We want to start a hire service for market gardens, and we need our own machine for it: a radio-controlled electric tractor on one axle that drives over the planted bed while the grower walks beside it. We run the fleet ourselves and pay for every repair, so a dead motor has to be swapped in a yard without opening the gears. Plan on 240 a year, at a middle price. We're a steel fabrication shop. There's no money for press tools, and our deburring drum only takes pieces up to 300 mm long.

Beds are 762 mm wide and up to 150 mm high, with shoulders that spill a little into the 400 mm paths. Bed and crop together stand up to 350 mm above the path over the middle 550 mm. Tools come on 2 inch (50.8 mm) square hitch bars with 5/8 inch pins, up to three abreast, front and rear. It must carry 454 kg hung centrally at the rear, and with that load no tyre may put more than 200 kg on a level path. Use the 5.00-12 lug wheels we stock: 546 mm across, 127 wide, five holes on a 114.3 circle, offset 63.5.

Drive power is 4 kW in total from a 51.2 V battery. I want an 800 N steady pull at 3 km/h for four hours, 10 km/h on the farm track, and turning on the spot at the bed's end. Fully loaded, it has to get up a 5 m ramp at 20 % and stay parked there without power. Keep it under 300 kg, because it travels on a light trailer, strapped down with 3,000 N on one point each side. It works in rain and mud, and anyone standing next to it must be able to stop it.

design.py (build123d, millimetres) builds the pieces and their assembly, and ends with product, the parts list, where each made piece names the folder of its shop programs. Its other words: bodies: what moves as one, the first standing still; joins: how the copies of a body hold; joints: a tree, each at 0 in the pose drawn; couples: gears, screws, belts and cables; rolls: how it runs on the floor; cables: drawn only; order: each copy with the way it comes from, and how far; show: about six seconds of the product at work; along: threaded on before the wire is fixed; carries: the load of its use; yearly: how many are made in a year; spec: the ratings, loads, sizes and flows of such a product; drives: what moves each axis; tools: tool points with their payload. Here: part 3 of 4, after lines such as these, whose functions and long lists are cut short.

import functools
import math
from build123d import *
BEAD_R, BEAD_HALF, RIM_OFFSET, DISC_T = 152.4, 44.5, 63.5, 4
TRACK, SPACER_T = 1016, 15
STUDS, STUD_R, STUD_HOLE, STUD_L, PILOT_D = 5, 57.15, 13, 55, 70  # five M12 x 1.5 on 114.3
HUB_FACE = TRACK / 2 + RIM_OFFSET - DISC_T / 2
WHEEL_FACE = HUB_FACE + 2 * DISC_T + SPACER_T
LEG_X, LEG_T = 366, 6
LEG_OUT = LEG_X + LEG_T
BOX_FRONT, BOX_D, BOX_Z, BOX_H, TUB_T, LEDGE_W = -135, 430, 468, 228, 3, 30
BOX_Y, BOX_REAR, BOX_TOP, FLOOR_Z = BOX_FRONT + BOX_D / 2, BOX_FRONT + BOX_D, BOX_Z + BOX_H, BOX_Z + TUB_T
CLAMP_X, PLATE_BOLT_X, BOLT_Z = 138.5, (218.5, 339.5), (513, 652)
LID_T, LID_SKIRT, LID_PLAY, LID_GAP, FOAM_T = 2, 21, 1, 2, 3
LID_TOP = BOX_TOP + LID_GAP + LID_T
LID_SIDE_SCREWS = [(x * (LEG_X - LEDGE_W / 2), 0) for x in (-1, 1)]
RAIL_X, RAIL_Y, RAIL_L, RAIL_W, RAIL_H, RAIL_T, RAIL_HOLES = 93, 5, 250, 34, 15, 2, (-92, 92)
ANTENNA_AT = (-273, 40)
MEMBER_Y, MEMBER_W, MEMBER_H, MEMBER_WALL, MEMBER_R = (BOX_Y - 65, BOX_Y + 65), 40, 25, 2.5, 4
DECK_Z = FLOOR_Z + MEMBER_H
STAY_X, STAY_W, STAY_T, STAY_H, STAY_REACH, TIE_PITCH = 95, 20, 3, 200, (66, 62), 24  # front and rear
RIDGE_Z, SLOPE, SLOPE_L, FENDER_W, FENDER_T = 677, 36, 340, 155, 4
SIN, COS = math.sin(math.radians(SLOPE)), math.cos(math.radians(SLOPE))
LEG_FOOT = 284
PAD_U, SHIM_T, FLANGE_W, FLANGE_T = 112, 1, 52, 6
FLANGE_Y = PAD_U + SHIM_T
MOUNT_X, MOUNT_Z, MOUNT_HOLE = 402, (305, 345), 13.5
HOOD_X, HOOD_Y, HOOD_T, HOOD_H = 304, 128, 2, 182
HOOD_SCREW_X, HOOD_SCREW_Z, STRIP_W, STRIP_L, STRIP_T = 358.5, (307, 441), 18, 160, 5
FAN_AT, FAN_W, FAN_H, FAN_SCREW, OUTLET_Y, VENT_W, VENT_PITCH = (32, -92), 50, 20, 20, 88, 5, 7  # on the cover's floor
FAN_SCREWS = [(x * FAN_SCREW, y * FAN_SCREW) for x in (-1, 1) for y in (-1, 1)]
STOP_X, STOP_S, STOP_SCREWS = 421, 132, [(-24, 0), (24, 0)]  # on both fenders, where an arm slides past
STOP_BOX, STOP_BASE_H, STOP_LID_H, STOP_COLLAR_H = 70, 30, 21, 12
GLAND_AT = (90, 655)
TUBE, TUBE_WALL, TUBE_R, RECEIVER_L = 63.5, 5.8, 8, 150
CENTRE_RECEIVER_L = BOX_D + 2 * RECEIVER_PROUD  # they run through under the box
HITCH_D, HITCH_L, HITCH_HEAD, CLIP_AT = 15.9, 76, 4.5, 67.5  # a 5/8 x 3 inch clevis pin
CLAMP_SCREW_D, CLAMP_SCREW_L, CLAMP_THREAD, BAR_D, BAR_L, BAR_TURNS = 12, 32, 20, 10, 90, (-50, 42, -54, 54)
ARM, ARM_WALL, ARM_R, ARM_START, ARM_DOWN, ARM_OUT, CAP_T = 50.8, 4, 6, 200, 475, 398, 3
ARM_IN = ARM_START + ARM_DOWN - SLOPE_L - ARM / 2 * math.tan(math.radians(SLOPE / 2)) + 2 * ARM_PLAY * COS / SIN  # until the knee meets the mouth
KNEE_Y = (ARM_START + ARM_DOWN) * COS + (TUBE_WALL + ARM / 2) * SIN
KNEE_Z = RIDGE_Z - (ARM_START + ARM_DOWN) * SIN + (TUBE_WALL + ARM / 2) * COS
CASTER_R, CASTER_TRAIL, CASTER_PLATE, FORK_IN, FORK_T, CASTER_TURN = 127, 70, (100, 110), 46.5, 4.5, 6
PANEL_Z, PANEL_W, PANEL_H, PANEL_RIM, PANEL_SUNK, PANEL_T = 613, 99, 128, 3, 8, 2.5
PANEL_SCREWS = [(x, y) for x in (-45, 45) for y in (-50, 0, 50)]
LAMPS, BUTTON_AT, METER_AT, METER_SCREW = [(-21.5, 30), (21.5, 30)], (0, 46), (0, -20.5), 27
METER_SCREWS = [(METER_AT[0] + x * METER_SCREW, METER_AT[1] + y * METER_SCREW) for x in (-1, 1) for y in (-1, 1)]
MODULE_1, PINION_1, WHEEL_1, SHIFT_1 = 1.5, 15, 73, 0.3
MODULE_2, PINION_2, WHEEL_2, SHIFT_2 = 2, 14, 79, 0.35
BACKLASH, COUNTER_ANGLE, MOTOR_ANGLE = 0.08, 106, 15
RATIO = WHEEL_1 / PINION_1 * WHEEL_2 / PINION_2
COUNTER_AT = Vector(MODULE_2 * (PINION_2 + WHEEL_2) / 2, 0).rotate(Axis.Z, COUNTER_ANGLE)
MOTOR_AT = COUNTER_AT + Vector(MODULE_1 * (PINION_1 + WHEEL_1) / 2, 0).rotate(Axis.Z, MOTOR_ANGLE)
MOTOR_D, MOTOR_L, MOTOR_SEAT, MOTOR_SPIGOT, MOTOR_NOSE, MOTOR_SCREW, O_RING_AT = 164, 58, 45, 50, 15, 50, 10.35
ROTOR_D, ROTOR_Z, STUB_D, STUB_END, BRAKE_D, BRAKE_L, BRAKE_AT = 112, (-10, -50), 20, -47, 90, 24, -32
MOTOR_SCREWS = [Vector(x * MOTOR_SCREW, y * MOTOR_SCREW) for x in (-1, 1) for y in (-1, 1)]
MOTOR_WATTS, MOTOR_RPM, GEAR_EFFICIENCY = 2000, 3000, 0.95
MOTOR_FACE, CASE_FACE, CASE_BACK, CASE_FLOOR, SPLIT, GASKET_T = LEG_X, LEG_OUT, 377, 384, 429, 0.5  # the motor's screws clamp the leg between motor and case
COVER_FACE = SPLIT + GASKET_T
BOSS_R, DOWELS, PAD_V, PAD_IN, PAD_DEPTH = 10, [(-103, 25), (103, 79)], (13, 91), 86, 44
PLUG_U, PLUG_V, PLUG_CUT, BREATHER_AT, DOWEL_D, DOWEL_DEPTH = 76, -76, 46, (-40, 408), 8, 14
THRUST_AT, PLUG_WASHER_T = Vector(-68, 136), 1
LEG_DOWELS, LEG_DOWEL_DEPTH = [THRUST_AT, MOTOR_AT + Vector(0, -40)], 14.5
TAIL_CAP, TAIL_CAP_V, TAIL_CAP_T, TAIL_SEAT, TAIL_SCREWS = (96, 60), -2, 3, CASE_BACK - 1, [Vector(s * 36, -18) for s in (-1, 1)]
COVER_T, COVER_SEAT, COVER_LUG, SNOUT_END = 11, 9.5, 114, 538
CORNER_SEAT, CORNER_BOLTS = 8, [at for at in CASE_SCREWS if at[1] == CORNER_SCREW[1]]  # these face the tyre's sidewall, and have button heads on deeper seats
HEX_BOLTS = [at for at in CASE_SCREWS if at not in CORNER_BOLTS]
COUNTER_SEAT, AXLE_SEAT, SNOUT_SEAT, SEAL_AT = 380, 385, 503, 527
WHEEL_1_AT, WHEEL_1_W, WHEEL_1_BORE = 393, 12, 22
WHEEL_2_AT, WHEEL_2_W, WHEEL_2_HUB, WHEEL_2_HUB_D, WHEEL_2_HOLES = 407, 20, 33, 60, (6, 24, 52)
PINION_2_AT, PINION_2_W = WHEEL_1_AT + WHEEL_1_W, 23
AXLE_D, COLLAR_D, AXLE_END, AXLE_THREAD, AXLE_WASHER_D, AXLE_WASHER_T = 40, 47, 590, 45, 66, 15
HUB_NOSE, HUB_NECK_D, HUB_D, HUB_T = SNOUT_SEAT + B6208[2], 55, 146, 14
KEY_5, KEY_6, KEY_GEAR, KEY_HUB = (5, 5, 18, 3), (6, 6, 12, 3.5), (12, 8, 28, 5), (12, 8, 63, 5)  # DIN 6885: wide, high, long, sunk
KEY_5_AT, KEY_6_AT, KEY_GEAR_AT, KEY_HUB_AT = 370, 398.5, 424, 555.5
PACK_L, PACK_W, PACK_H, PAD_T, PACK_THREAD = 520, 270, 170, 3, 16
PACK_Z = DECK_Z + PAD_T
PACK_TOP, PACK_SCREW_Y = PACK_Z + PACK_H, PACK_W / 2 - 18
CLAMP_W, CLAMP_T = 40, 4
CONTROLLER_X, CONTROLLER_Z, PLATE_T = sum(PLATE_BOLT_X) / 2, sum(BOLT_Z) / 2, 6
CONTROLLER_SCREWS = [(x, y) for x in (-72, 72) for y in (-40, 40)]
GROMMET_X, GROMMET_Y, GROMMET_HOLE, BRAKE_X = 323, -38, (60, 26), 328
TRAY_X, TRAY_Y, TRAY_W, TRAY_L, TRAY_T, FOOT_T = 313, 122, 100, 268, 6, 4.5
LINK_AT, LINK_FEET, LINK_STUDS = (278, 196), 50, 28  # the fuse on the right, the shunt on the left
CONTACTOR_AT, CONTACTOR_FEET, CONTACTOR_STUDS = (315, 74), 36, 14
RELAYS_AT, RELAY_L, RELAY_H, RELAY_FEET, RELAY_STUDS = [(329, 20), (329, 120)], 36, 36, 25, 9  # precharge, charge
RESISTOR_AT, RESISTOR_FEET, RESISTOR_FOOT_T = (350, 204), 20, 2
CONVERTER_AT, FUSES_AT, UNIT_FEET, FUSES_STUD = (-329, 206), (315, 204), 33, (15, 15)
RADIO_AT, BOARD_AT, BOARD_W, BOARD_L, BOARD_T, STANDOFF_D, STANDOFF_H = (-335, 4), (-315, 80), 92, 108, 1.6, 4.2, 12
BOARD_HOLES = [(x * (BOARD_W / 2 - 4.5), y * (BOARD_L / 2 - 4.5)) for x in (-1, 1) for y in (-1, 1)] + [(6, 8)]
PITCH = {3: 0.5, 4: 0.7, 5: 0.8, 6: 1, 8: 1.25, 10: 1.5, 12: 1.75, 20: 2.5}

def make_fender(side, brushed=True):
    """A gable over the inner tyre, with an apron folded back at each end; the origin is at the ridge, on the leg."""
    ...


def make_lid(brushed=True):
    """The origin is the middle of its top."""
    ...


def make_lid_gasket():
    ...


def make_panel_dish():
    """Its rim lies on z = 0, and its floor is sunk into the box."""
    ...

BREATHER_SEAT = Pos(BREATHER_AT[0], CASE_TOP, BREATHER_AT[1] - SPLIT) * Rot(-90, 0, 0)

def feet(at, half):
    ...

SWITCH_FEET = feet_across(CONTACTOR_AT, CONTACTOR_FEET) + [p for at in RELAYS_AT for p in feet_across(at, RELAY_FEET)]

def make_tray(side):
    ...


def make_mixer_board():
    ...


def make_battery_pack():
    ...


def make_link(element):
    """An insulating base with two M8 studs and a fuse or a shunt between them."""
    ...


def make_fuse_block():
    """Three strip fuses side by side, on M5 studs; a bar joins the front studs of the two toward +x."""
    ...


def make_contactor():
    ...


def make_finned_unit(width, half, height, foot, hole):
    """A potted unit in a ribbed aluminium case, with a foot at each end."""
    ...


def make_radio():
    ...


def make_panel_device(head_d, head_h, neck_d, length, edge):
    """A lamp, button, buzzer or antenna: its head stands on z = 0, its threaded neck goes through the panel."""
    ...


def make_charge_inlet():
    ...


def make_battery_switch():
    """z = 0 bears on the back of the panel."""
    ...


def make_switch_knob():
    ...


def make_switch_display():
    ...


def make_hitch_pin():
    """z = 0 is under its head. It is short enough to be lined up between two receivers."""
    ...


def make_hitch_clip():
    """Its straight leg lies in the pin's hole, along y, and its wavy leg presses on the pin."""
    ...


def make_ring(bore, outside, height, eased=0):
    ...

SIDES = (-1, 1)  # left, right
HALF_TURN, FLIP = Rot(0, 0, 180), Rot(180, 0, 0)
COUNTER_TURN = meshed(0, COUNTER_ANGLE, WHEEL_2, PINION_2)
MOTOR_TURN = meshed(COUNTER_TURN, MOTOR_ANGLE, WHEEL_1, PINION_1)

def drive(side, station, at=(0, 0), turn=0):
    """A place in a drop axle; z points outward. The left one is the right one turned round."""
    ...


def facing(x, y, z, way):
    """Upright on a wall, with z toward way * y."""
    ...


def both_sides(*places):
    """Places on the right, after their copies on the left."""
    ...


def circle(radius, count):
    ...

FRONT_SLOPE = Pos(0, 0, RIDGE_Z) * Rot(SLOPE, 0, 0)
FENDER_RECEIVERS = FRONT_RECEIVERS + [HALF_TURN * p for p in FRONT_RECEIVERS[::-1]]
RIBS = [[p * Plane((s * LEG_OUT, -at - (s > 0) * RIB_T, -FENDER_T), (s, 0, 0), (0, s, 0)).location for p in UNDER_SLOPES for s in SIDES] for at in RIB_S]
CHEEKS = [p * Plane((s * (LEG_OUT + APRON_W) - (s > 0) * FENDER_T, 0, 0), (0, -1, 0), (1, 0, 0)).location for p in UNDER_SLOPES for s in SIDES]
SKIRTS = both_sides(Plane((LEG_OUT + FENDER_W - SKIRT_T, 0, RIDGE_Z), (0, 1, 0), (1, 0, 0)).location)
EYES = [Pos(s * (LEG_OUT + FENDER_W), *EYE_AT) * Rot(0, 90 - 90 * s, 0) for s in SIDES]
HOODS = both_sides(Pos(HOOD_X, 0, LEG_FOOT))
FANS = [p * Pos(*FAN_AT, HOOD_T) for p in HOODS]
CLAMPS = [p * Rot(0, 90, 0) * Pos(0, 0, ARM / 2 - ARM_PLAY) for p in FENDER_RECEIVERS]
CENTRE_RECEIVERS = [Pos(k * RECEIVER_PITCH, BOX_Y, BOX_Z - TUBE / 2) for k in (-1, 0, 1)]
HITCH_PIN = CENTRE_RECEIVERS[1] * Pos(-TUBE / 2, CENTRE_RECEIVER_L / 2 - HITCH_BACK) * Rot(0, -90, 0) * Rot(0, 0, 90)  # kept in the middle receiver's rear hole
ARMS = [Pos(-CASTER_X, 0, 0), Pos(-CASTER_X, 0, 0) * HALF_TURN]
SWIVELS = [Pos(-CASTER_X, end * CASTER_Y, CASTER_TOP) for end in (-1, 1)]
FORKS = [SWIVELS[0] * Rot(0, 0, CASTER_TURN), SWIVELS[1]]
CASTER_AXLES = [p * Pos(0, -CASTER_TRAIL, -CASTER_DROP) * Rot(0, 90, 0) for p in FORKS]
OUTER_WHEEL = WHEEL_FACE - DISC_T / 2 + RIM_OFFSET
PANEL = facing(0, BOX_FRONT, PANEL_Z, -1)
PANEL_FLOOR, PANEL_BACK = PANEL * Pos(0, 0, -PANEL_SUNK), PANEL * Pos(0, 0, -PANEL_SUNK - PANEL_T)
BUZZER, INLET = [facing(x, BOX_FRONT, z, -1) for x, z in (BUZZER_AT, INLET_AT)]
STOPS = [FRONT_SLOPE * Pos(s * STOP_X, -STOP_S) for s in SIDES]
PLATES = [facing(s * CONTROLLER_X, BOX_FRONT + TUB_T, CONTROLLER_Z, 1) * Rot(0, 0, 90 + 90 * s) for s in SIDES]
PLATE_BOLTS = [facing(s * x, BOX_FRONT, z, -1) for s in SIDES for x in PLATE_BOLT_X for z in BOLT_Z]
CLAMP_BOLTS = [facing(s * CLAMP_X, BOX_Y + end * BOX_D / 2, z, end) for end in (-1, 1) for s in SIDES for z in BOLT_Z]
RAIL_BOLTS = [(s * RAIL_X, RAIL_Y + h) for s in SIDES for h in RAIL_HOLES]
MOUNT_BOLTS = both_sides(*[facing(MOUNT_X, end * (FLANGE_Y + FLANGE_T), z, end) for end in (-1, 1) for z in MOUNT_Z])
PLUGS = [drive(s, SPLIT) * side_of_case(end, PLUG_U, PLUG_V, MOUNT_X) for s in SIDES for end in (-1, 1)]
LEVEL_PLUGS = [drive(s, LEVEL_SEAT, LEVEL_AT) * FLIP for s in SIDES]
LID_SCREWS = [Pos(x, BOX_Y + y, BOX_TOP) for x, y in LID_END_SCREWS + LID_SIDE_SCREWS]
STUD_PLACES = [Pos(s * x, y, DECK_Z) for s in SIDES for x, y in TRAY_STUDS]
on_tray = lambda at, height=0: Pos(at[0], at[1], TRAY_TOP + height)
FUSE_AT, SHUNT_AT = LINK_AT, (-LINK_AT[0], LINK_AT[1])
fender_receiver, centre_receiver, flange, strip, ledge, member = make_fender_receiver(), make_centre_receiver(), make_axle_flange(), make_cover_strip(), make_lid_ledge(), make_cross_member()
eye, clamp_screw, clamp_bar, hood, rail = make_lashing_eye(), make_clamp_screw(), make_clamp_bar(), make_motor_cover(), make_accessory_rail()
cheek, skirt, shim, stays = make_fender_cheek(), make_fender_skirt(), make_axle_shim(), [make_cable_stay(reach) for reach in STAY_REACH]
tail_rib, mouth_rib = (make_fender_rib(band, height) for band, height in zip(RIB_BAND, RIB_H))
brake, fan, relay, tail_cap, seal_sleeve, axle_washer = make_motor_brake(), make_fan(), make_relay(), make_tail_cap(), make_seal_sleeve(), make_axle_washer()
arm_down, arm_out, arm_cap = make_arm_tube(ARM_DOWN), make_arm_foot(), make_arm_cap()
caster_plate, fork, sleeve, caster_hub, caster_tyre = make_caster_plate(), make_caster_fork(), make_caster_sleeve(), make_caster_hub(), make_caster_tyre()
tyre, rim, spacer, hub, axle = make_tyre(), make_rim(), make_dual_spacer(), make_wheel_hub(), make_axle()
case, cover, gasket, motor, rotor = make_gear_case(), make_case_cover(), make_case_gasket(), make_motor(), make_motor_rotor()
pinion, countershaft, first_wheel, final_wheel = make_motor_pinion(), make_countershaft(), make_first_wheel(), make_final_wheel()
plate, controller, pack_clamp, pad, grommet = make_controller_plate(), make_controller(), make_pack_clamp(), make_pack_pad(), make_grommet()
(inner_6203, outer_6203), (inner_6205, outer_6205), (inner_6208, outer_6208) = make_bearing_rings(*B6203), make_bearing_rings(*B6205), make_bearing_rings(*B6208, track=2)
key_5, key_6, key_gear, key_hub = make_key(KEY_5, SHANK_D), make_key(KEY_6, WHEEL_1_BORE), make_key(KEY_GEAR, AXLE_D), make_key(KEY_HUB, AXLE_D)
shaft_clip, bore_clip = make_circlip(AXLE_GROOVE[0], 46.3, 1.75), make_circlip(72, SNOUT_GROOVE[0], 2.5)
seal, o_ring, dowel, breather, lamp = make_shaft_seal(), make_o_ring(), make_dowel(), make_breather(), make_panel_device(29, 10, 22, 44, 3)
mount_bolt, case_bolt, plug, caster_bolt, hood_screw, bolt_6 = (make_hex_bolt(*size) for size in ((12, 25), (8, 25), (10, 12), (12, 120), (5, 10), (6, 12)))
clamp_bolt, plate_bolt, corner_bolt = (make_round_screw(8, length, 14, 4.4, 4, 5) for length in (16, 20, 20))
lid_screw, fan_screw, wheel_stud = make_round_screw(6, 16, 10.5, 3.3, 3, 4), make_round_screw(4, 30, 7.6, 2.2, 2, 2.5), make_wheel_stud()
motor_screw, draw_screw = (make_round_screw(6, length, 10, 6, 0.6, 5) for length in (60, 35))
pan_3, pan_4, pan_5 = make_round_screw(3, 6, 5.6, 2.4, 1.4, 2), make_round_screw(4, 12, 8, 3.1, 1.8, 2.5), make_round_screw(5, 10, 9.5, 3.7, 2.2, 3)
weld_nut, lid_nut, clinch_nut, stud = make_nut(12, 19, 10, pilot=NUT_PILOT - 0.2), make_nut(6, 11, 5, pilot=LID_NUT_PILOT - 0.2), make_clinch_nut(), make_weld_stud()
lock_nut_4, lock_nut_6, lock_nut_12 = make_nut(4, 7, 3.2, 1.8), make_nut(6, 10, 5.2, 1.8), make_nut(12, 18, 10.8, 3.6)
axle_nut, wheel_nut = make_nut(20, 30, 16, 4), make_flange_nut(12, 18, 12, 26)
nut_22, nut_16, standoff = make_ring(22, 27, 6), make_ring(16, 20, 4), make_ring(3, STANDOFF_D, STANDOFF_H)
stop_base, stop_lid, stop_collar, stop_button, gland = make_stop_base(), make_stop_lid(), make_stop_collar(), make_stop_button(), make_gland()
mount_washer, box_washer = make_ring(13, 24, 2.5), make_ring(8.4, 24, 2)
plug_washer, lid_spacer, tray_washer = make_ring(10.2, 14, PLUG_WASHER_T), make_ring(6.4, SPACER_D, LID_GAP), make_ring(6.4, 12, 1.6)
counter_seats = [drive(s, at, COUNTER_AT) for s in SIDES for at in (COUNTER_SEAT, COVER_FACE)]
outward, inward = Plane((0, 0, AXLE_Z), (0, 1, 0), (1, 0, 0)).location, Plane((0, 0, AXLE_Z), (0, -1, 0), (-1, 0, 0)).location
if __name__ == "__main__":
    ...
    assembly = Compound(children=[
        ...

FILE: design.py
        Pos(-LEG_OUT, 0, RIDGE_Z) * HALF_TURN * make_fender(-1),  # Left fender-1
        Pos(LEG_OUT, 0, RIDGE_Z) * make_fender(1),  # Right fender-1
        *[p * flange for p in both_sides(*[facing(LEG_OUT, y, LEG_FOOT, -1) for y in (-FLANGE_Y, FLANGE_Y + FLANGE_T)])],  # Axle flange
        *[p * tail_rib for p in RIBS[0]],  # Fender rib
        *[p * mouth_rib for p in RIBS[1]],  # Mouth rib
        *[p * cheek for p in CHEEKS],  # Fender cheek
        *[p * skirt for p in SKIRTS],  # Fender skirt
        *[p * strip for p in both_sides(*[facing(LEG_X, y, sum(HOOD_SCREW_Z) / 2, 1) for y in (HOOD_T - HOOD_Y, HOOD_Y - HOOD_T - STRIP_T)])],  # Cover strip
        *[Pos(x, BOX_Y, BOX_TOP - TUB_T) * ledge for x, _ in LID_SIDE_SCREWS],  # Lid ledge
        *[Pos(0, y, FLOOR_Z + MEMBER_H / 2) * member for y in MEMBER_Y],  # Cross member
        *[p * stud for p in STUD_PLACES],  # Tray stud
        *[p * Pos(0, 0, -TUB_T) * FLIP * lid_nut for p in LID_SCREWS],  # Lid nut
        *[Pos(s * STAY_X, BOX_FRONT + TUB_T, FLOOR_Z) * stays[0] for s in SIDES],  # Front cable stay
        *[Pos(s * STAY_X, BOX_REAR - TUB_T, FLOOR_Z) * HALF_TURN * stays[1] for s in SIDES],  # Rear cable stay
        *[p * centre_receiver for p in CENTRE_RECEIVERS],  # Centre receiver
        HITCH_PIN * make_hitch_pin(),  # Hitch pin-1
        HITCH_PIN * Pos(0, 0, -CLIP_AT) * make_hitch_clip(),  # Hitch clip-1
        *[p * fender_receiver for p in FENDER_RECEIVERS],  # Fender receiver
        *[p * Rot(0, 90, 0) * Pos(0, 0, TUBE / 2) * weld_nut for p in FENDER_RECEIVERS],  # Weld nut
        *[p * eye for p in EYES],  # Lashing eye
        *[p * clamp_screw for p in CLAMPS],  # Clamp screw
        *[p * Pos(0, 0, CLAMP_SCREW_L + BAR_D / 2) * Rot(0, 0, turn) * Rot(90, 0, 0) * clamp_bar for p, turn in zip(CLAMPS, BAR_TURNS)],  # Clamp bar
        Pos(0, BOX_Y, LID_TOP) * make_lid(),  # Lid-1
        Pos(0, BOX_Y, BOX_TOP) * make_lid_gasket(),  # Lid gasket-1
        *[p * lid_spacer for p in LID_SCREWS],  # Lid spacer
        *[p * Pos(0, 0, LID_GAP + LID_T) * lid_screw for p in LID_SCREWS],  # Lid screw
        *[Pos(s * RAIL_X, RAIL_Y, LID_TOP) * rail for s in SIDES],  # Accessory rail
        *[Pos(x, y, LID_TOP + RAIL_T) * bolt_6 for x, y in RAIL_BOLTS],  # Rail bolt
        *[Pos(x, y, LID_TOP - LID_T) * FLIP * lock_nut_6 for x, y in RAIL_BOLTS],  # Rail nut
        Pos(*ANTENNA_AT, LID_TOP) * make_panel_device(105, 19, 16, 18, 14),  # Antenna-1
        *[p * FLIP * nut_16 for p in (PANEL_BACK * Pos(*BUTTON_AT), Pos(*ANTENNA_AT, LID_TOP - LID_T))],  # Small panel nut
        *[p * hood for p in HOODS],  # Motor cover
        *[p * fan for p in FANS],  # Fan
        *[p * Pos(*at, -HOOD_T) * FLIP * fan_screw for p in FANS for at in FAN_SCREWS],  # Fan screw
        *[p * Pos(*at, FAN_H) * lock_nut_4 for p in FANS for at in FAN_SCREWS],  # Fan nut
        *[p * hood_screw for p in both_sides(*[facing(HOOD_SCREW_X, end * HOOD_Y, z, end) for end in (-1, 1) for z in HOOD_SCREW_Z])],  # Cover screw

        *[p * FRONT_SLOPE * Pos(0, -ARM_START, TUBE_WALL + ARM / 2) * arm_down for p in ARMS],  # Arm shank
        *[p * Pos(0, -KNEE_Y - ARM_OUT, KNEE_Z) * HALF_TURN * arm_out for p in ARMS],  # Arm foot
        *[p * facing(0, -KNEE_Y - ARM_OUT, KNEE_Z, -1) * arm_cap for p in ARMS],  # Arm cap
        *[p * caster_plate for p in SWIVELS],  # Caster plate
        *[p * fork for p in FORKS],  # Caster fork
        *[p * sleeve for p in CASTER_AXLES],  # Caster sleeve
        *[p * caster_hub for p in CASTER_AXLES],  # Caster hub
        *[p * caster_tyre for p in CASTER_AXLES],  # Caster tyre
        *[p * FLIP * Pos(0, 0, FORK_IN + FORK_T) * caster_bolt for p in CASTER_AXLES],  # Caster bolt
        *[p * Pos(0, 0, FORK_IN + FORK_T) * lock_nut_12 for p in CASTER_AXLES],  # Caster nut

        *[drive(s, SPLIT) * case for s in SIDES],  # Gear case
        *[drive(s, SPLIT) * gasket for s in SIDES],  # Case gasket
        *[drive(s, COVER_FACE) * cover for s in SIDES],  # Case cover
        *[drive(s, COVER_FACE + COVER_SEAT, at) * case_bolt for s in SIDES for at in HEX_BOLTS],  # Case bolt
        *[drive(s, COVER_FACE + CORNER_SEAT, at) * corner_bolt for s in SIDES for at in CORNER_BOLTS],  # Corner bolt
        *[drive(s, SPLIT - DOWEL_DEPTH, at) * dowel for s in SIDES for at in DOWELS],  # Dowel
        *[drive(s, CASE_FACE + LEG_DOWEL_DEPTH, at) * FLIP * dowel for s in SIDES for at in LEG_DOWELS],  # Leg dowel
        *[drive(s, TAIL_SEAT - TAIL_CAP_T) * tail_cap for s in SIDES],  # Tail cap
        *[drive(s, TAIL_SEAT - TAIL_CAP_T, at) * FLIP * bolt_6 for s in SIDES for at in TAIL_SCREWS],  # Tail cap bolt
        *[p * plug_washer for p in PLUGS + LEVEL_PLUGS],  # Plug washer
        *[p * Pos(0, 0, PLUG_WASHER_T) * plug for p in LEVEL_PLUGS],  # Level plug
        *[p * Pos(0, 0, PLUG_WASHER_T) * plug for p in PLUGS],  # Drain plug
        *[drive(s, SPLIT) * BREATHER_SEAT * breather for s in SIDES],  # Breather
        *[p * shim for p in both_sides(*[facing(MOUNT_X, end * PAD_U, sum(MOUNT_Z) / 2, end) * Rot(0, 0, 90 + 90 * end) for end in (-1, 1)])],  # Axle shim
        *[p * mount_washer for p in MOUNT_BOLTS],  # Mount washer
        *[p * Pos(0, 0, 2.5) * mount_bolt for p in MOUNT_BOLTS],  # Mount bolt
        *[drive(s, MOTOR_FACE, MOTOR_AT, 45 + 45 * s) * motor for s in SIDES],  # Motor
        *[drive(s, MOTOR_FACE, MOTOR_AT, MOTOR_TURN) * rotor for s in SIDES],  # Motor rotor
        *[drive(s, MOTOR_FACE, MOTOR_AT) * brake for s in SIDES],  # Motor brake
        *[drive(s, MOTOR_FACE + O_RING_AT, MOTOR_AT) * o_ring for s in SIDES],  # Motor O-ring
        *[drive(s, MOTOR_FACE - MOTOR_SEAT, MOTOR_AT + at) * FLIP * motor_screw for s in SIDES for at in MOTOR_SCREWS],  # Motor screw
        *[drive(s, CASE_FLOOR, MOTOR_AT, MOTOR_TURN) * pinion for s in SIDES],  # Motor pinion
        *[drive(s, KEY_5_AT, MOTOR_AT, MOTOR_TURN) * key_5 for s in SIDES],  # Pinion key
        *[drive(s, MOTOR_FACE + STUB_END, MOTOR_AT) * FLIP * draw_screw for s in SIDES],  # Draw screw
        *[drive(s, COUNTER_SEAT, COUNTER_AT, COUNTER_TURN) * countershaft for s in SIDES],  # Countershaft
        *[drive(s, WHEEL_1_AT, COUNTER_AT, COUNTER_TURN) * first_wheel for s in SIDES],  # First wheel
        *[drive(s, KEY_6_AT, COUNTER_AT, COUNTER_TURN) * key_6 for s in SIDES],  # First wheel key
        *[p * inner_6203 for p in counter_seats],  # Countershaft bearing inner
        *[p * outer_6203 for p in counter_seats],  # Countershaft bearing outer
        *[drive(s, AXLE_SEAT) * axle for s in SIDES],  # Axle
        *[drive(s, WHEEL_2_AT) * final_wheel for s in SIDES],  # Final wheel
        *[drive(s, KEY_GEAR_AT) * key_gear for s in SIDES],  # Final wheel key
        *[drive(s, WHEEL_2_AT - 1.75) * shaft_clip for s in SIDES],  # Axle circlip
        *[drive(s, AXLE_SEAT) * inner_6205 for s in SIDES],  # Tail bearing inner
        *[drive(s, AXLE_SEAT) * outer_6205 for s in SIDES],  # Tail bearing outer
        *[drive(s, SNOUT_SEAT) * inner_6208 for s in SIDES],  # Wheel bearing inner
        *[drive(s, SNOUT_SEAT) * outer_6208 for s in SIDES],  # Wheel bearing outer
        *[drive(s, HUB_NOSE) * bore_clip for s in SIDES],  # Bearing circlip
        *[drive(s, SEAL_AT) * seal for s in SIDES],  # Axle seal
        *[drive(s, SEAL_AT) * seal_sleeve for s in SIDES],  # Seal sleeve
        *[drive(s, HUB_FACE) * hub for s in SIDES],  # Wheel hub
        *[drive(s, KEY_HUB_AT) * key_hub for s in SIDES],  # Hub key
        *[drive(s, WHEEL_FACE) * axle_washer for s in SIDES],  # Axle washer
        *[drive(s, WHEEL_FACE + AXLE_WASHER_T) * axle_nut for s in SIDES],  # Axle nut
        *[drive(s, HUB_FACE - HUB_T, at) * FLIP * wheel_stud for s in SIDES for at in circle(STUD_R, STUDS)],  # Wheel stud
        *[drive(s, WHEEL_FACE, at) * wheel_nut for s in SIDES for at in circle(STUD_R, STUDS)],  # Wheel nut
        *[drive(s, HUB_FACE + DISC_T) * spacer for s in SIDES],  # Dual spacer
        *[p * rim for s in SIDES for p in (drive(s, TRACK / 2), drive(s, OUTER_WHEEL) * FLIP)],  # Rim
        *[Pos(x, 0, 0) * way * Rot(0, 0, turn) * tyre for x, way, turn in ((-TRACK / 2, inward, -14), (-OUTER_WHEEL, outward, -5), (TRACK / 2, inward, 7), (OUTER_WHEEL, outward, -6))],  # Tyre

        PANEL * make_panel_dish(),  # Panel dish-1
        *[p * pan_3 for p in [PANEL * Pos(x, y, PANEL_RIM) for x, y in PANEL_SCREWS] + [on_tray(at, RESISTOR_FOOT_T) for at in feet(RESISTOR_AT, RESISTOR_FEET)] + [on_tray(BOARD_AT, STANDOFF_H - TRAY_T + BOARD_T) * Pos(*at) for at in BOARD_HOLES]],  # Screw M3
        *[p * pan_4 for p in [PANEL_FLOOR * Pos(*at) for at in METER_SCREWS] + [p * Pos(x, y, -FENDER_T) * FLIP for p in STOPS for x, y in STOP_SCREWS] + [on_tray(at, FOOT_T) for at in feet(CONVERTER_AT, UNIT_FEET) + feet(FUSES_AT, UNIT_FEET)]],  # Screw M4
        *[p * pan_5 for p in [on_tray(at, FOOT_T) for at in feet(SHUNT_AT, LINK_FEET) + feet(FUSE_AT, LINK_FEET) + SWITCH_FEET] + [p * Pos(x, y, PLATE_T + 5) for p in PLATES for x, y in CONTROLLER_SCREWS]],  # Screw M5
        PANEL_FLOOR * Pos(*LAMPS[0]) * lamp,  # Red lamp-1
        PANEL_FLOOR * Pos(*LAMPS[1]) * lamp,  # Green lamp-1
        PANEL_FLOOR * Pos(*BUTTON_AT) * make_panel_device(18.5, 4, 16, 44, 1.5),  # Start button-1
        BUZZER * make_panel_device(28, 12, 22, 40, 3),  # Buzzer-1
        *[p * FLIP * nut_22 for p in [PANEL_BACK * Pos(*at) for at in LAMPS] + [BUZZER * Pos(0, 0, -TUB_T)]],  # Panel nut
        INLET * make_charge_inlet(),  # Charge inlet-1
        INLET * Pos(0, 0, -TUB_T) * FLIP * make_ring(28, 35, 6),  # Inlet nut-1
        PANEL_BACK * Pos(*METER_AT) * make_battery_switch(),  # Battery switch-1
        PANEL_BACK * Pos(*METER_AT, 14) * make_switch_knob(),  # Switch knob-1
        PANEL_BACK * Pos(*METER_AT, 14) * make_switch_display(),  # Voltmeter-1
        *[p * stop_base for p in STOPS],  # Stop box base
        *[p * Pos(0, 0, STOP_BASE_H) * stop_lid for p in STOPS],  # Stop box lid
        *[p * Pos(0, 0, STOP_BASE_H + STOP_LID_H) * stop_collar for p in STOPS],  # Stop collar
        *[p * Pos(0, 0, STOP_BASE_H + STOP_LID_H + STOP_COLLAR_H) * stop_button for p in STOPS],  # Stop button
        *[Pos(s * LEG_OUT, *GLAND_AT) * Rot(0, s * 90, 0) * gland for s in SIDES],  # Cable gland
        *[p * box_washer for p in PLATE_BOLTS + CLAMP_BOLTS],  # Box washer
        *[p * Pos(0, 0, 2) * plate_bolt for p in PLATE_BOLTS],  # Plate bolt
        *[p * clamp_bolt for p in [p * Pos(0, 0, 2) for p in CLAMP_BOLTS] + [Pos(s * CLAMP_X, BOX_Y + end * PACK_SCREW_Y, PACK_TOP + CLAMP_T) for end in (-1, 1) for s in SIDES]],  # Pack bolt
        *[p * Pos(0, 0, -TUB_T - sheet) * FLIP * clinch_nut for bolts, sheet in ((PLATE_BOLTS, PLATE_T), (CLAMP_BOLTS, CLAMP_T)) for p in bolts],  # Clinch nut
        *[p * plate for p in PLATES],  # Controller plate
        *[p * Pos(0, 0, PLATE_T) * controller for p in PLATES],  # Motor controller
        *[Pos(s * GROMMET_X, GROMMET_Y, BOX_Z) * grommet for s in SIDES],  # Grommet
        *[Pos(0, y, DECK_Z) * pad for y in MEMBER_Y],  # Pack pad
        Pos(0, BOX_Y, PACK_Z) * make_battery_pack(),  # Battery pack-1
        *[Pos(s * CLAMP_X, BOX_Y + end * (BOX_D / 2 - TUB_T), PACK_TOP) * Rot(0, 0, 90 + 90 * end) * pack_clamp for end in (-1, 1) for s in SIDES],  # Pack clamp
        Pos(-TRAY_X, TRAY_Y, DECK_Z) * make_tray(-1),  # Control tray-1
        Pos(TRAY_X, TRAY_Y, DECK_Z) * make_tray(1),  # Power tray-1
        *[p * Pos(0, 0, TRAY_T) * tray_washer for p in STUD_PLACES],  # Tray washer
        *[p * Pos(0, 0, TRAY_T + 1.6) * lock_nut_6 for p in STUD_PLACES],  # Tray nut
        on_tray(FUSES_AT) * make_fuse_block(),  # Fuse block-1
        on_tray(FUSE_AT) * make_link((22, 30, 12)),  # Main fuse-1
        on_tray(SHUNT_AT) * make_link((16, 30, 6)),  # Shunt-1
        on_tray(CONTACTOR_AT) * make_contactor(),  # Contactor-1
        *[on_tray(at) * relay for at in RELAYS_AT],  # Relay
        on_tray(RESISTOR_AT) * make_finned_unit(16, RESISTOR_FEET, 16, RESISTOR_FOOT_T, 3.4),  # Precharge resistor-1
        on_tray(CONVERTER_AT) * make_finned_unit(56, UNIT_FEET, 30, FOOT_T, 4.5),  # Converter-1
        on_tray(RADIO_AT) * make_radio(),  # Radio receiver-1
        *[on_tray(BOARD_AT, -TRAY_T) * Pos(*at) * standoff for at in BOARD_HOLES],  # Standoff
        on_tray(BOARD_AT, STANDOFF_H - TRAY_T) * make_mixer_board(),  # Mixer board-1
    ])


# ---------------------------------------------------------------- the product

BLUE, OLIVE, S235, S355, ALUMINIUM = "#7fb2f0 paint", "#55581c paint", "mild steel S235", "structural steel S355", "aluminium 5052-H32"
S355MC = "cold-forming steel S355MC"
X, Y, Z = Vector(1, 0, 0), Vector(0, 1, 0), Vector(0, 0, 1)


def made(name, material, finish, **more):
    return {name: {"folder": name.lower().replace(" ", "_"), "material": material, "finish": finish, **more}}


def bought(name, what, finish=None, material=None, grams=None, **more):
    return {name: {"bought": what, **{k: v for k, v in dict(finish=finish, material=material, grams=grams).items() if v}, **more}}


def thread(male, d, start, end, at=(0, 0), pitch=None):
    return {"male": male, "d": d, "pitch": pitch or PITCH[d], "from": [*at, start], "to": [*at, end]}


def names(piece, first, last=None):
    return [f"{piece}-{k}" for k in range(first, (last or first) + 1)]


def share(piece, k, each=1):
    """The copies of a piece that go to the k-th of its users."""
    return names(piece, (k - 1) * each + 1, k * each)


def put(copies, way=None, travel=0, *more):
    """One step of the order; more is further moves on its way out."""
    step = {"put": [copies] if isinstance(copies, str) else copies}
    if more:
        return step | {"path": [list(way * travel), *map(list, more)]}
    return step | ({"from": list(way), "travel": travel} if way else {})


def group(name, *steps):
    return {"group": name, "steps": list(steps)}


MOTOR = "flat brushless brake motor 48 V 2 kW 3000 rpm in forced air, 2.5 kW peak, 6.4 N m, 12.7 N m to start, spring-applied brake 8 N m 12 V 15 W, Hall sensors and thermistor, hollow shaft 14 with shaft seal"
SEAL, WHEEL_BEARING = "cassette shaft seal 55 x 80 x 13, NBR, greased, with hardened sleeve and slinger", "ball bearing 6208, 40 x 80 x 18"
TAIL_BEARING = "cylindrical roller bearing NJ 205 E, 25 x 52 x 15"
WHEEL, CASTER, CASTER_WHEEL = "wheel: lug tyre 5.00-12 on a steel rim, five holes on 114.3, offset 63.5", "swivel castor fork for a 10 inch wheel, double ball race, 250 kg", "castor wheel 10 inch, ribbed 6-ply tyre, two sealed ball bearings, 250 kg"
SWITCH, STOP_BUTTON = "battery switch 60 V 275 A with voltmeter, which has its own 0.5 A fuse", "emergency stop button in its box, 40 mm mushroom, two normally closed contacts, 24 V 6 A"
neck = lambda d: [thread(True, d, 0, -14, pitch=1)]

pieces = {
    **made("Box tub", S355, BLUE), **made("Left leg plate", S355, BLUE), **made("Right leg plate", S355, BLUE), **made("Left fender", S355, BLUE), **made("Right fender", S355, BLUE),
    **made("Axle flange", S355, BLUE), **made("Fender rib", S355, BLUE), **made("Mouth rib", S355, BLUE), **made("Fender cheek", S355, BLUE), **made("Fender skirt", S355, BLUE), **made("Axle shim", "stainless steel 304", "steel"),
    **made("Front cable stay", S235, BLUE), **made("Rear cable stay", S235, BLUE), **made("Cover strip", S235, BLUE), **made("Lid ledge", S235, BLUE), **made("Cross member", S235, BLUE),
    **made("Centre receiver", S355, BLUE, inside="blackened steel"), **made("Fender receiver", S355, BLUE), **made("Lashing eye", S355, BLUE),
    **made("Clamp screw", S235, "steel", threads=[thread(True, CLAMP_SCREW_D, 0, CLAMP_THREAD)]), **made("Clamp bar", S235, BLUE),
    **made("Lid", "steel DC01", BLUE), **made("Lid gasket", "foam", "black rubber"), **made("Accessory rail", "steel DC01", "#3d3f22 paint"), **made("Motor cover", "steel DC01", BLUE),
    **made("Arm shank", S355, "black paint"), **made("Arm foot", S355, "black paint"), **made("Arm cap", S235, "black paint"),
    **made("Gear case", "cast iron", OLIVE), **made("Case cover", "cast iron", OLIVE), **made("Case gasket", "card", "dark grey plastic"), **made("Tail cap", S235, "black paint"),
    **made("Motor pinion", "case-hardening steel 16MnCr5", "steel"), **made("Countershaft", "case-hardening steel 16MnCr5", "steel"),
    **made("First wheel", "case-hardening steel 16MnCr5", "steel"), **made("Final wheel", "case-hardening steel 16MnCr5", "steel"),
    **made("Axle", "alloy steel 42CrMo4", "steel"), **made("Wheel hub", "ductile iron", "black paint"), **made("Dual spacer", S235, "zinc steel"), **made("Axle washer", S355, "zinc steel"),
    **made("Panel dish", "PA12", "black plastic"), **made("Controller plate", ALUMINIUM, "aluminium"), **made("Pack clamp", S235, "zinc steel"),
    **made("Pack pad", "rubber EPDM", "black rubber"), **made("Control tray", ALUMINIUM, "aluminium"), **made("Power tray", ALUMINIUM, "aluminium"),
    **made("Mixer board", "FR4", "green plastic"),
    **bought("Motor", MOTOR, "black paint", "aluminium A380", 3400), **bought("Motor rotor", MOTOR, "steel", "steel C45", 1150), **bought("Motor brake", MOTOR, "zinc steel", "steel C45", 950),
    **bought("Fan", "fan 50 x 50 x 20, 12 V 3 W, IP68, with plug", "black plastic", "PBT-GF30", 40), **bought("Fan screw", "ISO7380 M4x30", "zinc steel"), **bought("Fan nut", "ISO10511 M4"),
    **bought("Hitch pin", "clevis pin 5/8 x 3 inch", "zinc steel", "steel C45", 130), **bought("Hitch clip", "R-clip 3.5 mm for a 5/8 inch pin", "zinc steel", "spring steel", 10, flexible=True),
    **bought("Rim", WHEEL, "#1e1e20 paint", S235, 5400), **bought("Tyre", WHEEL, "#2e2a25 rubber", "rubber", 7600),
    **bought("Caster plate", CASTER, "black paint", S235, 480), **bought("Caster fork", CASTER, "#d9d2a0 paint", S235, 920),
    **bought("Caster sleeve", CASTER_WHEEL, "zinc steel", S235, 160), **bought("Caster hub", CASTER_WHEEL, "zinc steel", S235, 650), **bought("Caster tyre", CASTER_WHEEL, "#4a4236 rubber", "rubber", 1100),
    **bought("Countershaft bearing inner", "BEARING 6203"), **bought("Countershaft bearing outer", "BEARING 6203"), **bought("Tail bearing inner", TAIL_BEARING, "steel", "bearing steel 100Cr6", 45), **bought("Tail bearing outer", TAIL_BEARING, "steel", "bearing steel 100Cr6", 95),
    **bought("Wheel bearing inner", WHEEL_BEARING, "steel", "bearing steel 100Cr6", 130), **bought("Wheel bearing outer", WHEEL_BEARING, "steel", "bearing steel 100Cr6", 240),
    **bought("Axle circlip", "circlip DIN 471 40 x 1.75", "blackened steel", "spring steel", 6, flexible=True), **bought("Bearing circlip", "circlip DIN 472 80 x 2.5", "blackened steel", "spring steel", 22, flexible=True),
    **bought("Axle seal", SEAL, "black rubber", "rubber NBR", 35), **bought("Seal sleeve", SEAL, "steel", "stainless steel 420", 48), **bought("Motor O-ring", "ORING 47x2", material="rubber NBR"),
    **{k: v for name, key in (("Pinion key", KEY_5), ("First wheel key", KEY_6), ("Final wheel key", KEY_GEAR), ("Hub key", KEY_HUB)) for k, v in bought(name, "parallel key DIN 6885 A {} x {} x {}".format(*key), "steel", "steel C45").items()},
    **bought("Breather", "gearbox breather plug M10", "brass", "brass C360", 18, threads=[thread(True, 10, 0, -8)]), **bought("Drain plug", "ISO4017 M10x12", OLIVE), **bought("Level plug", "ISO4017 M10x12", OLIVE),
    **bought("Dowel", "ISO2338 8x20"), **bought("Leg dowel", "ISO2338 8x20"), **bought("Tail cap bolt", "ISO4017 M6x12", "blackened steel"), **bought("Draw screw", "ISO4762 M6x35"),
    **bought("Plug washer", "sealing washer DIN 7603 A 10 x 14", "copper", "copper"), **bought("Lid spacer", "spacer washer 6.4 x 12 x 2", "zinc steel", S235),
    **bought("Weld nut", "weld nut DIN 929 M12, with locking thread", BLUE, S235, 14, threads=[thread(False, 12, 10, -1.2)]), **bought("Lid nut", "weld nut DIN 929 M6", BLUE, S235, 3, threads=[thread(False, 6, 5, -1.2)]),
    **bought("Tray stud", "weld stud ISO 13918 PT M6 x 18", "steel", S235, 4, threads=[thread(True, 6, 18, 1.5)]), **bought("Tray washer", "ISO7089 M6"), **bought("Tray nut", "ISO7040 M6"),
    **bought("Clinch nut", "self-clinching nut M8, for a 10.5 hole", "zinc steel", "steel C45", 4, threads=[thread(False, 8, 5.5, -1.4)]),
    **bought("Mount bolt", "ISO4017 M12x25"), **bought("Mount washer", "ISO7089 M12"), **bought("Case bolt", "ISO4017 M8x25"), **bought("Corner bolt", "ISO7380 M8x20", "zinc steel"), **bought("Motor screw", "ISO4762 M6x60"),
    **bought("Wheel stud", "knurled wheel stud M12 x 1.5 x 55, class 10.9, for a 13 hole", "zinc steel", "alloy steel 42CrMo4", 60, threads=[thread(True, 12, -HUB_T, -STUD_L, pitch=1.5)]),
    **bought("Wheel nut", "flange nut ISO 10663 M12 x 1.5, class 10", "zinc steel", "steel C45", 22, threads=[thread(False, 12, 12, 0, pitch=1.5)]),
    **bought("Axle nut", "all-metal lock nut ISO 7042 M20, class 10", "zinc steel", "steel C45", 68, threads=[thread(False, 20, 20, 0)]),
    **bought("Caster bolt", "ISO4017 M12x120"), **bought("Caster nut", "ISO7040 M12"), **bought("Cover screw", "ISO4017 M5x10", "brass"), **bought("Lid screw", "ISO7380 M6x16", "zinc steel"),
    **bought("Rail bolt", "ISO4017 M6x12"), **bought("Rail nut", "ISO7040 M6"), **bought("Plate bolt", "ISO7380 M8x20", "zinc steel"), **bought("Box washer", "large washer ISO 7093 M8", "zinc steel", S235),
    **bought("Pack bolt", "ISO7380 M8x16", "zinc steel"), **bought("Screw M3", "ISO7045 M3x6"), **bought("Screw M4", "ISO7045 M4x12"), **bought("Screw M5", "ISO7045 M5x10"), **bought("Standoff", "STANDOFF M3x12"),
    **bought("Panel nut", "panel nut M22 x 1", "black plastic", "PA6", 2, threads=[thread(False, 22, 6, 0, pitch=1)]), **bought("Inlet nut", "panel nut M28 x 1", "black plastic", "PA6", 3, threads=[thread(False, 28, 6, 0, pitch=1)]),
    **bought("Small panel nut", "panel nut M16 x 1", "zinc steel", "brass C360", 4, threads=[thread(False, 16, 4, 0, pitch=1)]),
    **bought("Red lamp", "LED pilot lamp 22 mm, 12 V 0.25 W, red", "#e81408 plastic", "PC", 18, threads=neck(22)), **bought("Green lamp", "LED pilot lamp 22 mm, 12 V 0.25 W, green", "#35f0b0 plastic", "PC", 18, threads=neck(22)),
    **bought("Start button", "push button 16 mm, 12 V 2 A", "chrome", "stainless steel 304", 20, threads=neck(16)), **bought("Buzzer", "panel buzzer 22 mm, 12 V 0.3 W", "#7a1214 plastic", "PC", 20, threads=neck(22)),
    **bought("Charge inlet", "charging socket, two poles and four pilot contacts, 60 V 50 A, with cap", "black plastic", "PA6", 50, threads=neck(28)), **bought("Antenna", "puck antenna 2.4 GHz, through-hole", "black plastic", "ASA", 160, threads=neck(16)),
    **bought("Battery switch", SWITCH, "#b8b8b8 plastic", "PA6-GF30", 260, threads=[thread(False, 4, 0, -11, (x * METER_SCREW, y * METER_SCREW)) for x in (-1, 1) for y in (-1, 1)]),
    **bought("Switch knob", SWITCH, "#b8301c plastic", "PA6", 14), **bought("Voltmeter", SWITCH, "#0a0a14 plastic", "PC", 16),
    **bought("Stop box base", STOP_BUTTON, "black plastic", "ABS", 70, threads=[thread(False, 4, 0, 9, at) for at in STOP_SCREWS]), **bought("Stop box lid", STOP_BUTTON, "#fcc81c plastic", "ABS", 50),
    **bought("Stop collar", STOP_BUTTON, "black plastic", "PA6", 25), **bought("Stop button", STOP_BUTTON, "#e8300c plastic", "PA6", 15),
    **bought("Cable gland", "GLAND M12", "black plastic"), **bought("Grommet", "oval cable grommet 60 x 26", "black rubber", "rubber EPDM", 6),
    **bought("Battery pack", "LiFePO4 battery pack 51.2 V 100 Ah, 16 cells, with BMS protection 200 A, thermistors and touch-safe plugs", "#26282c paint", "steel DC01", 43000,
             threads=[thread(False, 8, PACK_H, PACK_H - PACK_THREAD, (x * CLAMP_X, y * PACK_SCREW_Y)) for x in (-1, 1) for y in (-1, 1)]),
    **bought("Motor controller", "brushless motor controller 48 V, 50 A, 120 A peak, reversing and regenerative", "aluminium", "aluminium A380", 1200),
    **bought("Main fuse", "ANL fuse 80 V 150 A in its holder", "#5a1a14 plastic", "PBT-GF30", 140), **bought("Shunt", "current shunt 200 A 75 mV on its base", "brass", "brass C360", 170),
    **bought("Fuse block", "fuse block, three ways, with strip fuses 80 V, 5 A, 5 A and 50 A", "#5a1a14 plastic", "PBT-GF30", 95), **bought("Relay", "sealed DC relay 72 V 60 A, coil 12 V 2 W with suppressor", "black plastic", "PBT-GF30", 90),
    **bought("Contactor", "sealed contactor 200 A, coil 12 V 4 W", "black plastic", "PBT-GF30", 430), **bought("Precharge resistor", "aluminium-clad resistor 47 ohm 10 W", "brass", "aluminium 6063-T6", 15),
    **bought("Converter", "isolated DC-DC converter 36 to 72 V in, 12 V 5 A out, short-circuit proof", "aluminium", "aluminium A380", 200), **bought("Radio receiver", "radio receiver 2.4 GHz, six channels, 5 V, with failsafe", "#202428 plastic", "ABS", 15),
}

SIDE_NAMES = ("left", "right")
LEGS, FENDERS = ("Left leg plate-1", "Right leg plate-1"), ("Left fender-1", "Right fender-1")
ENDS = ("front", "rear")
RATED_TORQUE = MOTOR_WATTS / (MOTOR_RPM * math.pi / 30) * RATIO * GEAR_EFFICIENCY
bodies, joins, joints, couples, drives, order = {"frame": ["Box tub-1"]}, [], [], [], [], []
out_of = lambda place: (place * Pos(0, 0, 1)).position - place.position

# The frame is MIG welded in a jig, and the flanges' holes are drilled in line afterwards. The beads are left undrawn
order += [put("Box tub-1"), put(names("Cross member", 1, 2), X, 750), put(names("Tray stud", 1, 4), Z, 220), put(names("Centre receiver", 1, 3), -Z, 80)]
for k, end, stay in zip((1, 2), (-1, 1), ("Front cable stay", "Rear cable stay")):
    order += [put([f"Lid nut-{k}", f"Lid nut-{k + 2}"], -Z, 10, Y * (-40 * end), Z * 40), put(names(stay, 1, 2), -Y * end, 40, Z * 240)]
    joins += [[copy, "Box tub-1", "weld"] for copy in names(stay, 1, 2)] + [[f"Tray stud-{n}", f"Cross member-{k}", "weld"] for n in (k, k + 2)]
joins += [["Box tub-1", copy, "weld"] for copy in names("Cross member", 1, 2) + names("Centre receiver", 1, 3) + list(LEGS) + names("Lid ledge", 1, 2) + names("Lid nut", 1, 4)]
for k, side, leg, fender in zip((1, 2), SIDES, LEGS, FENDERS):
    out, receivers = X * side, (k, k + 2)
    order += [put(leg, out, 40), group(f"ledge {k}", put(f"Lid ledge-{k}"), put(f"Lid nut-{k + 4}", -Z, 10)), put(f"@ledge {k}", Z, 20),
              put(share("Cover strip", k, 2), -Z, 200), put(share("Axle flange", k, 2), out, 80), put(fender, out, 200)]
    for n, flange_copy in zip((k, 5 - k), share("Axle flange", k, 2)[::side]):
        rib_copies, cheek_copy = [f"Fender rib-{n}", f"Mouth rib-{n}"], f"Fender cheek-{n}"
        order += [put(rib_copies, out, 170), put(cheek_copy, out, 120)]
        joins += [[copy, other, "weld"] for copy in rib_copies for other in (leg, fender, cheek_copy, f"Fender skirt-{k}")] + [[cheek_copy, other, "weld"] for other in (fender, flange_copy)]
    order += [put(f"Fender skirt-{k}", out, 30), put(f"Lashing eye-{k}", out, 50)]
    joins += [[f"Lashing eye-{k}", f"Fender skirt-{k}", "weld"]]
    joins += [[f"Lid nut-{k + 4}", f"Lid ledge-{k}", "weld"]]
    joins += [[copy, leg, "weld"] for copy in [fender, f"Lid ledge-{k}", *share("Cover strip", k, 2), *share("Axle flange", k, 2), *names("Cross member", 1, 2)]] + [[copy, fender, "weld"] for copy in [f"Fender skirt-{k}", *share("Axle flange", k, 2)]]
    for n in receivers:
        order += [put(f"Fender receiver-{n}", Z, 150), put(f"Weld nut-{n}", out, 40)]
        joins += [[f"Fender receiver-{n}", fender, "weld"], [f"Weld nut-{n}", f"Fender receiver-{n}", "weld"], [f"Clamp bar-{n}", f"Clamp screw-{n}", "weld"]]

# Each drop axle is built on the bench, filled to its level plug with 0.8 litre of fluid gear grease, and slid in between its flanges until it hangs in the leg on its dowels.
# Its motor goes on from the inside, and comes off under the motor cover alone. Every screw that has no lock nut gets thread locker.
# The axle nut is tightened to 300 N m, so that friction carries the hub's torque beside the key; the wheel nuts to 100 N m, on bare faces
for k, side, name in zip((1, 2), SIDES, SIDE_NAMES):
    out, one = X * side, lambda *some: [f"{piece}-{k}" for piece in some]
    case_pair, cover_pair = ([f"Countershaft bearing {ring}-{2 * k - n}" for ring in ("inner", "outer")] for n in (1, 0))
    key_way = lambda turn: out_of(drive(side, 0, turn=turn) * Rot(0, 90, 0))
    bodies[f"{name} wheels"] = one("Axle", "Final wheel", "Final wheel key", "Axle circlip", "Tail bearing inner", "Wheel bearing inner", "Wheel hub", "Seal sleeve", "Hub key", "Axle washer", "Axle nut", "Dual spacer") \
        + share("Wheel stud", k, STUDS) + share("Wheel nut", k, STUDS) + share("Rim", k, 2) + share("Tyre", k, 2)
    bodies[f"{name} countershaft"] = one("Countershaft", "First wheel", "First wheel key") + share("Countershaft bearing inner", k, 2)
    bodies[f"{name} rotor"] = one("Motor rotor", "Motor pinion", "Pinion key", "Draw screw")
    for body, at in (("wheels", drive(side, TRACK / 2)), ("countershaft", drive(side, PINION_2_AT, COUNTER_AT)), ("rotor", drive(side, MOTOR_FACE, MOTOR_AT))):
        joints.append({"name": f"{name} {body}", "type": "hinge", "on": "frame", "moves": f"{name} {body}", "at": list(at.position), "axis": [1, 0, 0]})
    couples += [{"follows": f"{name} countershaft", "drive": f"{name} wheels", "ratio": -WHEEL_2 / PINION_2, "between": one("Countershaft", "Final wheel")},
                {"follows": f"{name} rotor", "drive": f"{name} countershaft", "ratio": -WHEEL_1 / PINION_1, "between": one("Motor pinion", "First wheel")}]
    drives.append({"joint": f"{name} wheels", "by": one("Motor", "Motor rotor"), "rated": round(RATED_TORQUE), "peak": round(2 * RATED_TORQUE), "speed": round(6 * MOTOR_RPM / RATIO), "brake": True})
    joins += [[*pair, "press"] for pair in (one("First wheel", "Countershaft"), one("Final wheel", "Axle"), one("Tail bearing inner", "Axle"), one("Wheel bearing inner", "Axle"),
                                            one("Axle seal", "Case cover"), one("Seal sleeve", "Wheel hub"), (case_pair[0], f"Countershaft-{k}"), (cover_pair[0], f"Countershaft-{k}"),
                                            *[(pin, f"Gear case-{k}") for pin in share("Dowel", k, 2) + share("Leg dowel", k, 2)], *[(stud, f"Wheel hub-{k}") for stud in share("Wheel stud", k, STUDS)])]
    order += [
        group(f"{name} pinion", put(one("Motor pinion")), put(one("Pinion key"), key_way(MOTOR_TURN), 20)),
        group(f"{name} motor", put(one("Motor", "Motor rotor", "Motor brake")), put(one("Motor O-ring"), out, 20), put(f"@{name} pinion", out, 50), put(one("Draw screw"), -out, 50)),
        group(f"{name} countershaft", put(one("Countershaft")), put(one("First wheel key"), key_way(COUNTER_TURN), 20), put(one("First wheel"), -out, 40), put(case_pair, -out, 20), put(cover_pair, out, 20)),
        group(f"{name} axle", put(one("Axle")), put(one("Final wheel key"), key_way(0), 20), put(one("Final wheel"), -out, 70), put(one("Axle circlip"), -out, 30),
              put(one("Tail bearing inner", "Tail bearing outer"), -out, 20)),
        group(f"{name} hub", put(one("Wheel hub")), put(share("Wheel stud", k, STUDS), -out, 70)),
        group(f"{name} case", put(one("Gear case")), put(share("Dowel", k, 2), out, 30), put(share("Leg dowel", k, 2), -out, 30)),
        # The final wheel lies between the countershaft's first wheel and its outer bearing, so the shafts are meshed from the side, and the case is lowered over both
        group(f"{name} drop axle", put(f"@{name} axle"), put(f"@{name} countershaft", key_way(COUNTER_ANGLE), 50), put(f"@{name} case", -out, 70),
              put(one("Case gasket"), out, 210), put(one("Case cover"), out, 210), put(share("Case bolt", k, len(HEX_BOLTS)) + share("Corner bolt", k, len(CORNER_BOLTS)), out, 230),
              put(one("Wheel bearing inner", "Wheel bearing outer"), out, 140), put(one("Bearing circlip"), out, 120), put(one("Hub key"), key_way(0), 8, out * 120), put(one("Axle seal", "Seal sleeve"), out, 120),
              put(f"@{name} hub", out, 120), put(one("Axle washer"), out, 50), put(one("Axle nut"), out, 40), put(one("Tail cap"), -out, 20), put(share("Tail cap bolt", k, 2), -out, 30),
              put(f"Plug washer-{k + 4}", -out, 30), put(one("Level plug"), -out, 30),
              *[put(f"{piece}-{2 * k - n}", way, 60) for n, way in ((1, -Y * side), (0, Y * side)) for piece in ("Plug washer", "Drain plug")], put(one("Breather"), Z, 30)),
        put(f"@{name} drop axle", out, 280),
    ]
    for first, way in ((4 * k - 3, -Y * side), (4 * k - 1, Y * side)):
        order += [put(names("Mount washer", first, first + 1), way, 20), put(names("Mount bolt", first, first + 1), way, 30)]
    order += [put(share("Axle shim", k, 2), out, 260), put(f"@{name} motor", -out, 90), put(share("Motor screw", k, 4), -out, 80)]

# Panel, controllers, trays and covers. The switch's knob and the buttons move within their bought units, and have no joints here
# The box breathes through its slots and drains, so the board is lacquered after its test
BELOW_STOP = -out_of(STOPS[0])
joins += [[copy, "Control tray-1", "press"] for copy in names("Standoff", 1, len(BOARD_HOLES))] + [["Radio receiver-1", "Control tray-1", "glue"], ["Lid gasket-1", "Box tub-1", "glue"]] + [[f"Pack pad-{k}", f"Cross member-{k}", "glue"] for k in (1, 2)]
order += [
    put(names("Grommet", 1, 2), Z, 240),
    group("panel", put("Panel dish-1"), put(["Red lamp-1", "Green lamp-1", "Start button-1"], -Y, 60), put(names("Panel nut", 1, 2) + ["Small panel nut-1"], Y, 60),
          put(["Battery switch-1", "Switch knob-1", "Voltmeter-1"], Y, 80), put(names("Screw M4", 1, 4), -Y, 30)),
    put("@panel", -Y, 100), put(names("Screw M3", 1, 6), -Y, 30), put(["Buzzer-1", "Charge inlet-1"], -Y, 70), put(["Panel nut-3", "Inlet nut-1"], Y, 90, Z * 200),
    *[step for k, side in zip((1, 2), SIDES) for step in (
        put([f"Stop box base-{k}", f"Stop box lid-{k}", f"Stop collar-{k}", f"Stop button-{k}"], -BELOW_STOP, 120),
        put(names("Screw M4", 2 * k + 3, 2 * k + 4), BELOW_STOP, 35, X * (150 * side)), put(f"Cable gland-{k}", X * side, 180))],
    group("control tray", put("Control tray-1"), put(names("Standoff", 1, len(BOARD_HOLES)), -Z, 20), put(["Shunt-1", "Converter-1", "Radio receiver-1", "Mixer board-1"], Z, 30),
          put(names("Screw M3", 9, 13) + names("Screw M4", 9, 10) + names("Screw M5", 1, 2), Z, 60)),
    group("power tray", put("Power tray-1"), put(["Main fuse-1", "Fuse block-1", "Contactor-1", "Precharge resistor-1", *names("Relay", 1, 2)], Z, 30),
          put(names("Screw M3", 7, 8) + names("Screw M4", 11, 12) + names("Screw M5", 3, 10), Z, 90)),
]
for k, side, name, tray in zip((1, 2), SIDES, SIDE_NAMES, ("control tray", "power tray")):
    joins += [[nut, f"Controller plate-{k}", "press"] for nut in share("Clinch nut", k, 4)]
    order += [group(f"{name} controller", put(f"Controller plate-{k}"), put(share("Clinch nut", k, 4), Y, 20), put(f"Motor controller-{k}", Y, 20), put(names("Screw M5", 7 + 4 * k, 10 + 4 * k), Y, 70)),
              put(f"@{name} controller", Y, 60, X * (-60 * side), Z * 220), put(share("Box washer", k, 4), -Y, 20), put(share("Plate bolt", k, 4), -Y, 40),
              put(f"@{tray}", Z, 20, X * (-60 * side), Z * 200), put(share("Tray washer", k, 2), Z, 220), put(share("Tray nut", k, 2), Z, 220),
              group(f"{name} cover", put(f"Motor cover-{k}"), put(f"Fan-{k}", Z, 200), put(share("Fan screw", k, 4), -Z, 40), put(share("Fan nut", k, 4), Z, 200)), put(f"@{name} cover", -Z, 200)]
    order += [put(names("Cover screw", first, first + 1), way, 20) for first, way in ((4 * k - 3, -Y * side), (4 * k - 1, Y * side))]

# Wheels, then the caster arms, before the tractor is lowered
for k, side in zip((1, 2), SIDES):
    order += [put([f"Rim-{2 * k - 1}", f"Tyre-{2 * k - 1}"], X * side, 200), put(f"Dual spacer-{k}", X * side, 60), put([f"Rim-{2 * k}", f"Tyre-{2 * k}"], X * side, 60), put(share("Wheel nut", k, STUDS), X * side, 140)]
for k, end, name, receiver in zip((1, 2), (-1, 1), ENDS, (1, 3)):
    one, along, across = lambda *some: [f"{piece}-{k}" for piece in some], Vector(0, end * COS, -SIN), out_of(CASTER_AXLES[k - 1])
    bodies |= {f"{name} arm": one("Arm shank", "Arm foot", "Arm cap", "Caster plate"), f"{name} fork": one("Caster fork", "Caster sleeve", "Caster bolt", "Caster nut"),
               f"{name} caster wheel": one("Caster hub", "Caster tyre")}
    joins += [[*one(a, "Arm foot"), "weld"] for a in ("Arm shank", "Arm cap", "Caster plate")]
    # An arm slides out from here only with the tractor tipped or jacked up, as its caster stands on the ground
    joints += [{"name": f"{name} arm", "type": "slide", "on": "frame", "moves": f"{name} arm", "at": list(FENDER_RECEIVERS[receiver - 1].position), "axis": list(along), "range": [-ARM_IN, 130],
                "after": {f"left {name} clamp": 360}, "comes_out": True, "holds_by": [f"Clamp screw-{receiver}", f"Arm shank-{k}"]},
               {"name": f"{name} swivel", "type": "hinge", "on": f"{name} arm", "moves": f"{name} fork", "at": list(SWIVELS[k - 1].position), "axis": [0, 0, 1]},
               {"name": f"{name} caster wheel", "type": "hinge", "on": f"{name} fork", "moves": f"{name} caster wheel", "at": list(CASTER_AXLES[k - 1].position), "axis": list(across)}]
    order += [group(f"{name} arm", put(one("Arm foot")), put(one("Arm shank"), -Y * end, 40), put(one("Arm cap"), Y * end, 20), put(one("Caster plate", "Caster fork"), -Z, 40),
                    put(one("Caster sleeve", "Caster hub", "Caster tyre"), -Z, 160), put(one("Caster bolt"), -across, 140), put(one("Caster nut"), across, 30)),
              put(f"@{name} arm", along, 160)]
for n, side, name in zip(range(1, 5), SIDES * 2, [f"{hand} {end} clamp" for end in ENDS for hand in SIDE_NAMES]):
    bodies[name] = [f"Clamp screw-{n}", f"Clamp bar-{n}"]
    joints.append({"name": name, "type": "screw", "on": "frame", "moves": name, "at": list(CLAMPS[n - 1].position), "axis": [side, 0, 0], "pitch": PITCH[12], "range": [0, 3600], "comes_out": True})
    order += [group(name, put(f"Clamp screw-{n}"), put(f"Clamp bar-{n}", X * side, 20)), put(f"@{name}", X * side, 25, Z * 200)]

# The pack goes in last, and the lid closes the box
order += [put(names("Pack pad", 1, 2), Z, 220), put("Battery pack-1", Z, 220)]
for k, end in zip((1, 2), (-1, 1)):
    for n in (2 * k - 1, 2 * k):
        joins += [[nut, f"Pack clamp-{n}", "press"] for nut in share("Clinch nut", n + 4, 2)]
        order += [group(f"pack clamp {n}", put(f"Pack clamp-{n}"), put(share("Clinch nut", n + 4, 2), -Y * end, 120)), put(f"@pack clamp {n}", -Y * end, 35, Z * 220)]
    order += [put(share("Box washer", k + 2, 4), Y * end, 20), put(share("Pack bolt", k, 4), Y * end, 40)]
order += [put(names("Pack bolt", 9, 12), Z, 50), put("Lid gasket-1", Z, 20), put(names("Lid spacer", 1, 6), Z, 20),
          group("lid", put("Lid-1"), put(names("Accessory rail", 1, 2) + ["Antenna-1"], Z, 30), put(names("Rail bolt", 1, 4), Z, 40), put(names("Rail nut", 1, 4) + ["Small panel nut-2"], -Z, 40)),
          put("@lid", Z, 40), put(names("Lid screw", 1, 6), Z, 40)]

# The hitch pin lies loose in its hole, captive between its head and its clip
bodies["hitch pin"] = ["Hitch pin-1", "Hitch clip-1"]
joins += [["Hitch clip-1", "Hitch pin-1", "clamp"]]
joints.append({"name": "hitch pin", "type": "hinge", "on": "frame", "moves": "hitch pin", "at": list(HITCH_PIN.position), "axis": [1, 0, 0], "slack": True})
order += [put("Hitch pin-1", -X, HITCH_L + 2, -Z * 60), put("Hitch clip-1", -Z, 60)]

PAYLOAD_KG, STRAP_NEWTONS = 454, 3000
HITCH_MOUTH = list((CENTRE_RECEIVERS[1] * Pos(0, CENTRE_RECEIVER_L / 2)).position)
product = {
    "name": "Electric two-wheel portal tractor, with dual wheels",
    "yearly": 240,
    "pieces": pieces, "bodies": bodies, "joins": joins, "joints": joints, "couples": couples, "drives": drives, "order": order,
    "rolls": {"along": [0, -1, 0], "wheels": [["left wheels", "Tyre-1", "Tyre-2"], ["right wheels", "Tyre-3", "Tyre-4"], ["front caster wheel", "Caster tyre-1"], ["rear caster wheel", "Caster tyre-2"]]},
    "tools": [{"on": "Centre receiver-2", "at": HITCH_MOUTH, "payload_kg": PAYLOAD_KG}],
    "carries": [{"on": names("Centre receiver", 1, 3), "newtons": round(PAYLOAD_KG * 9.81)}],
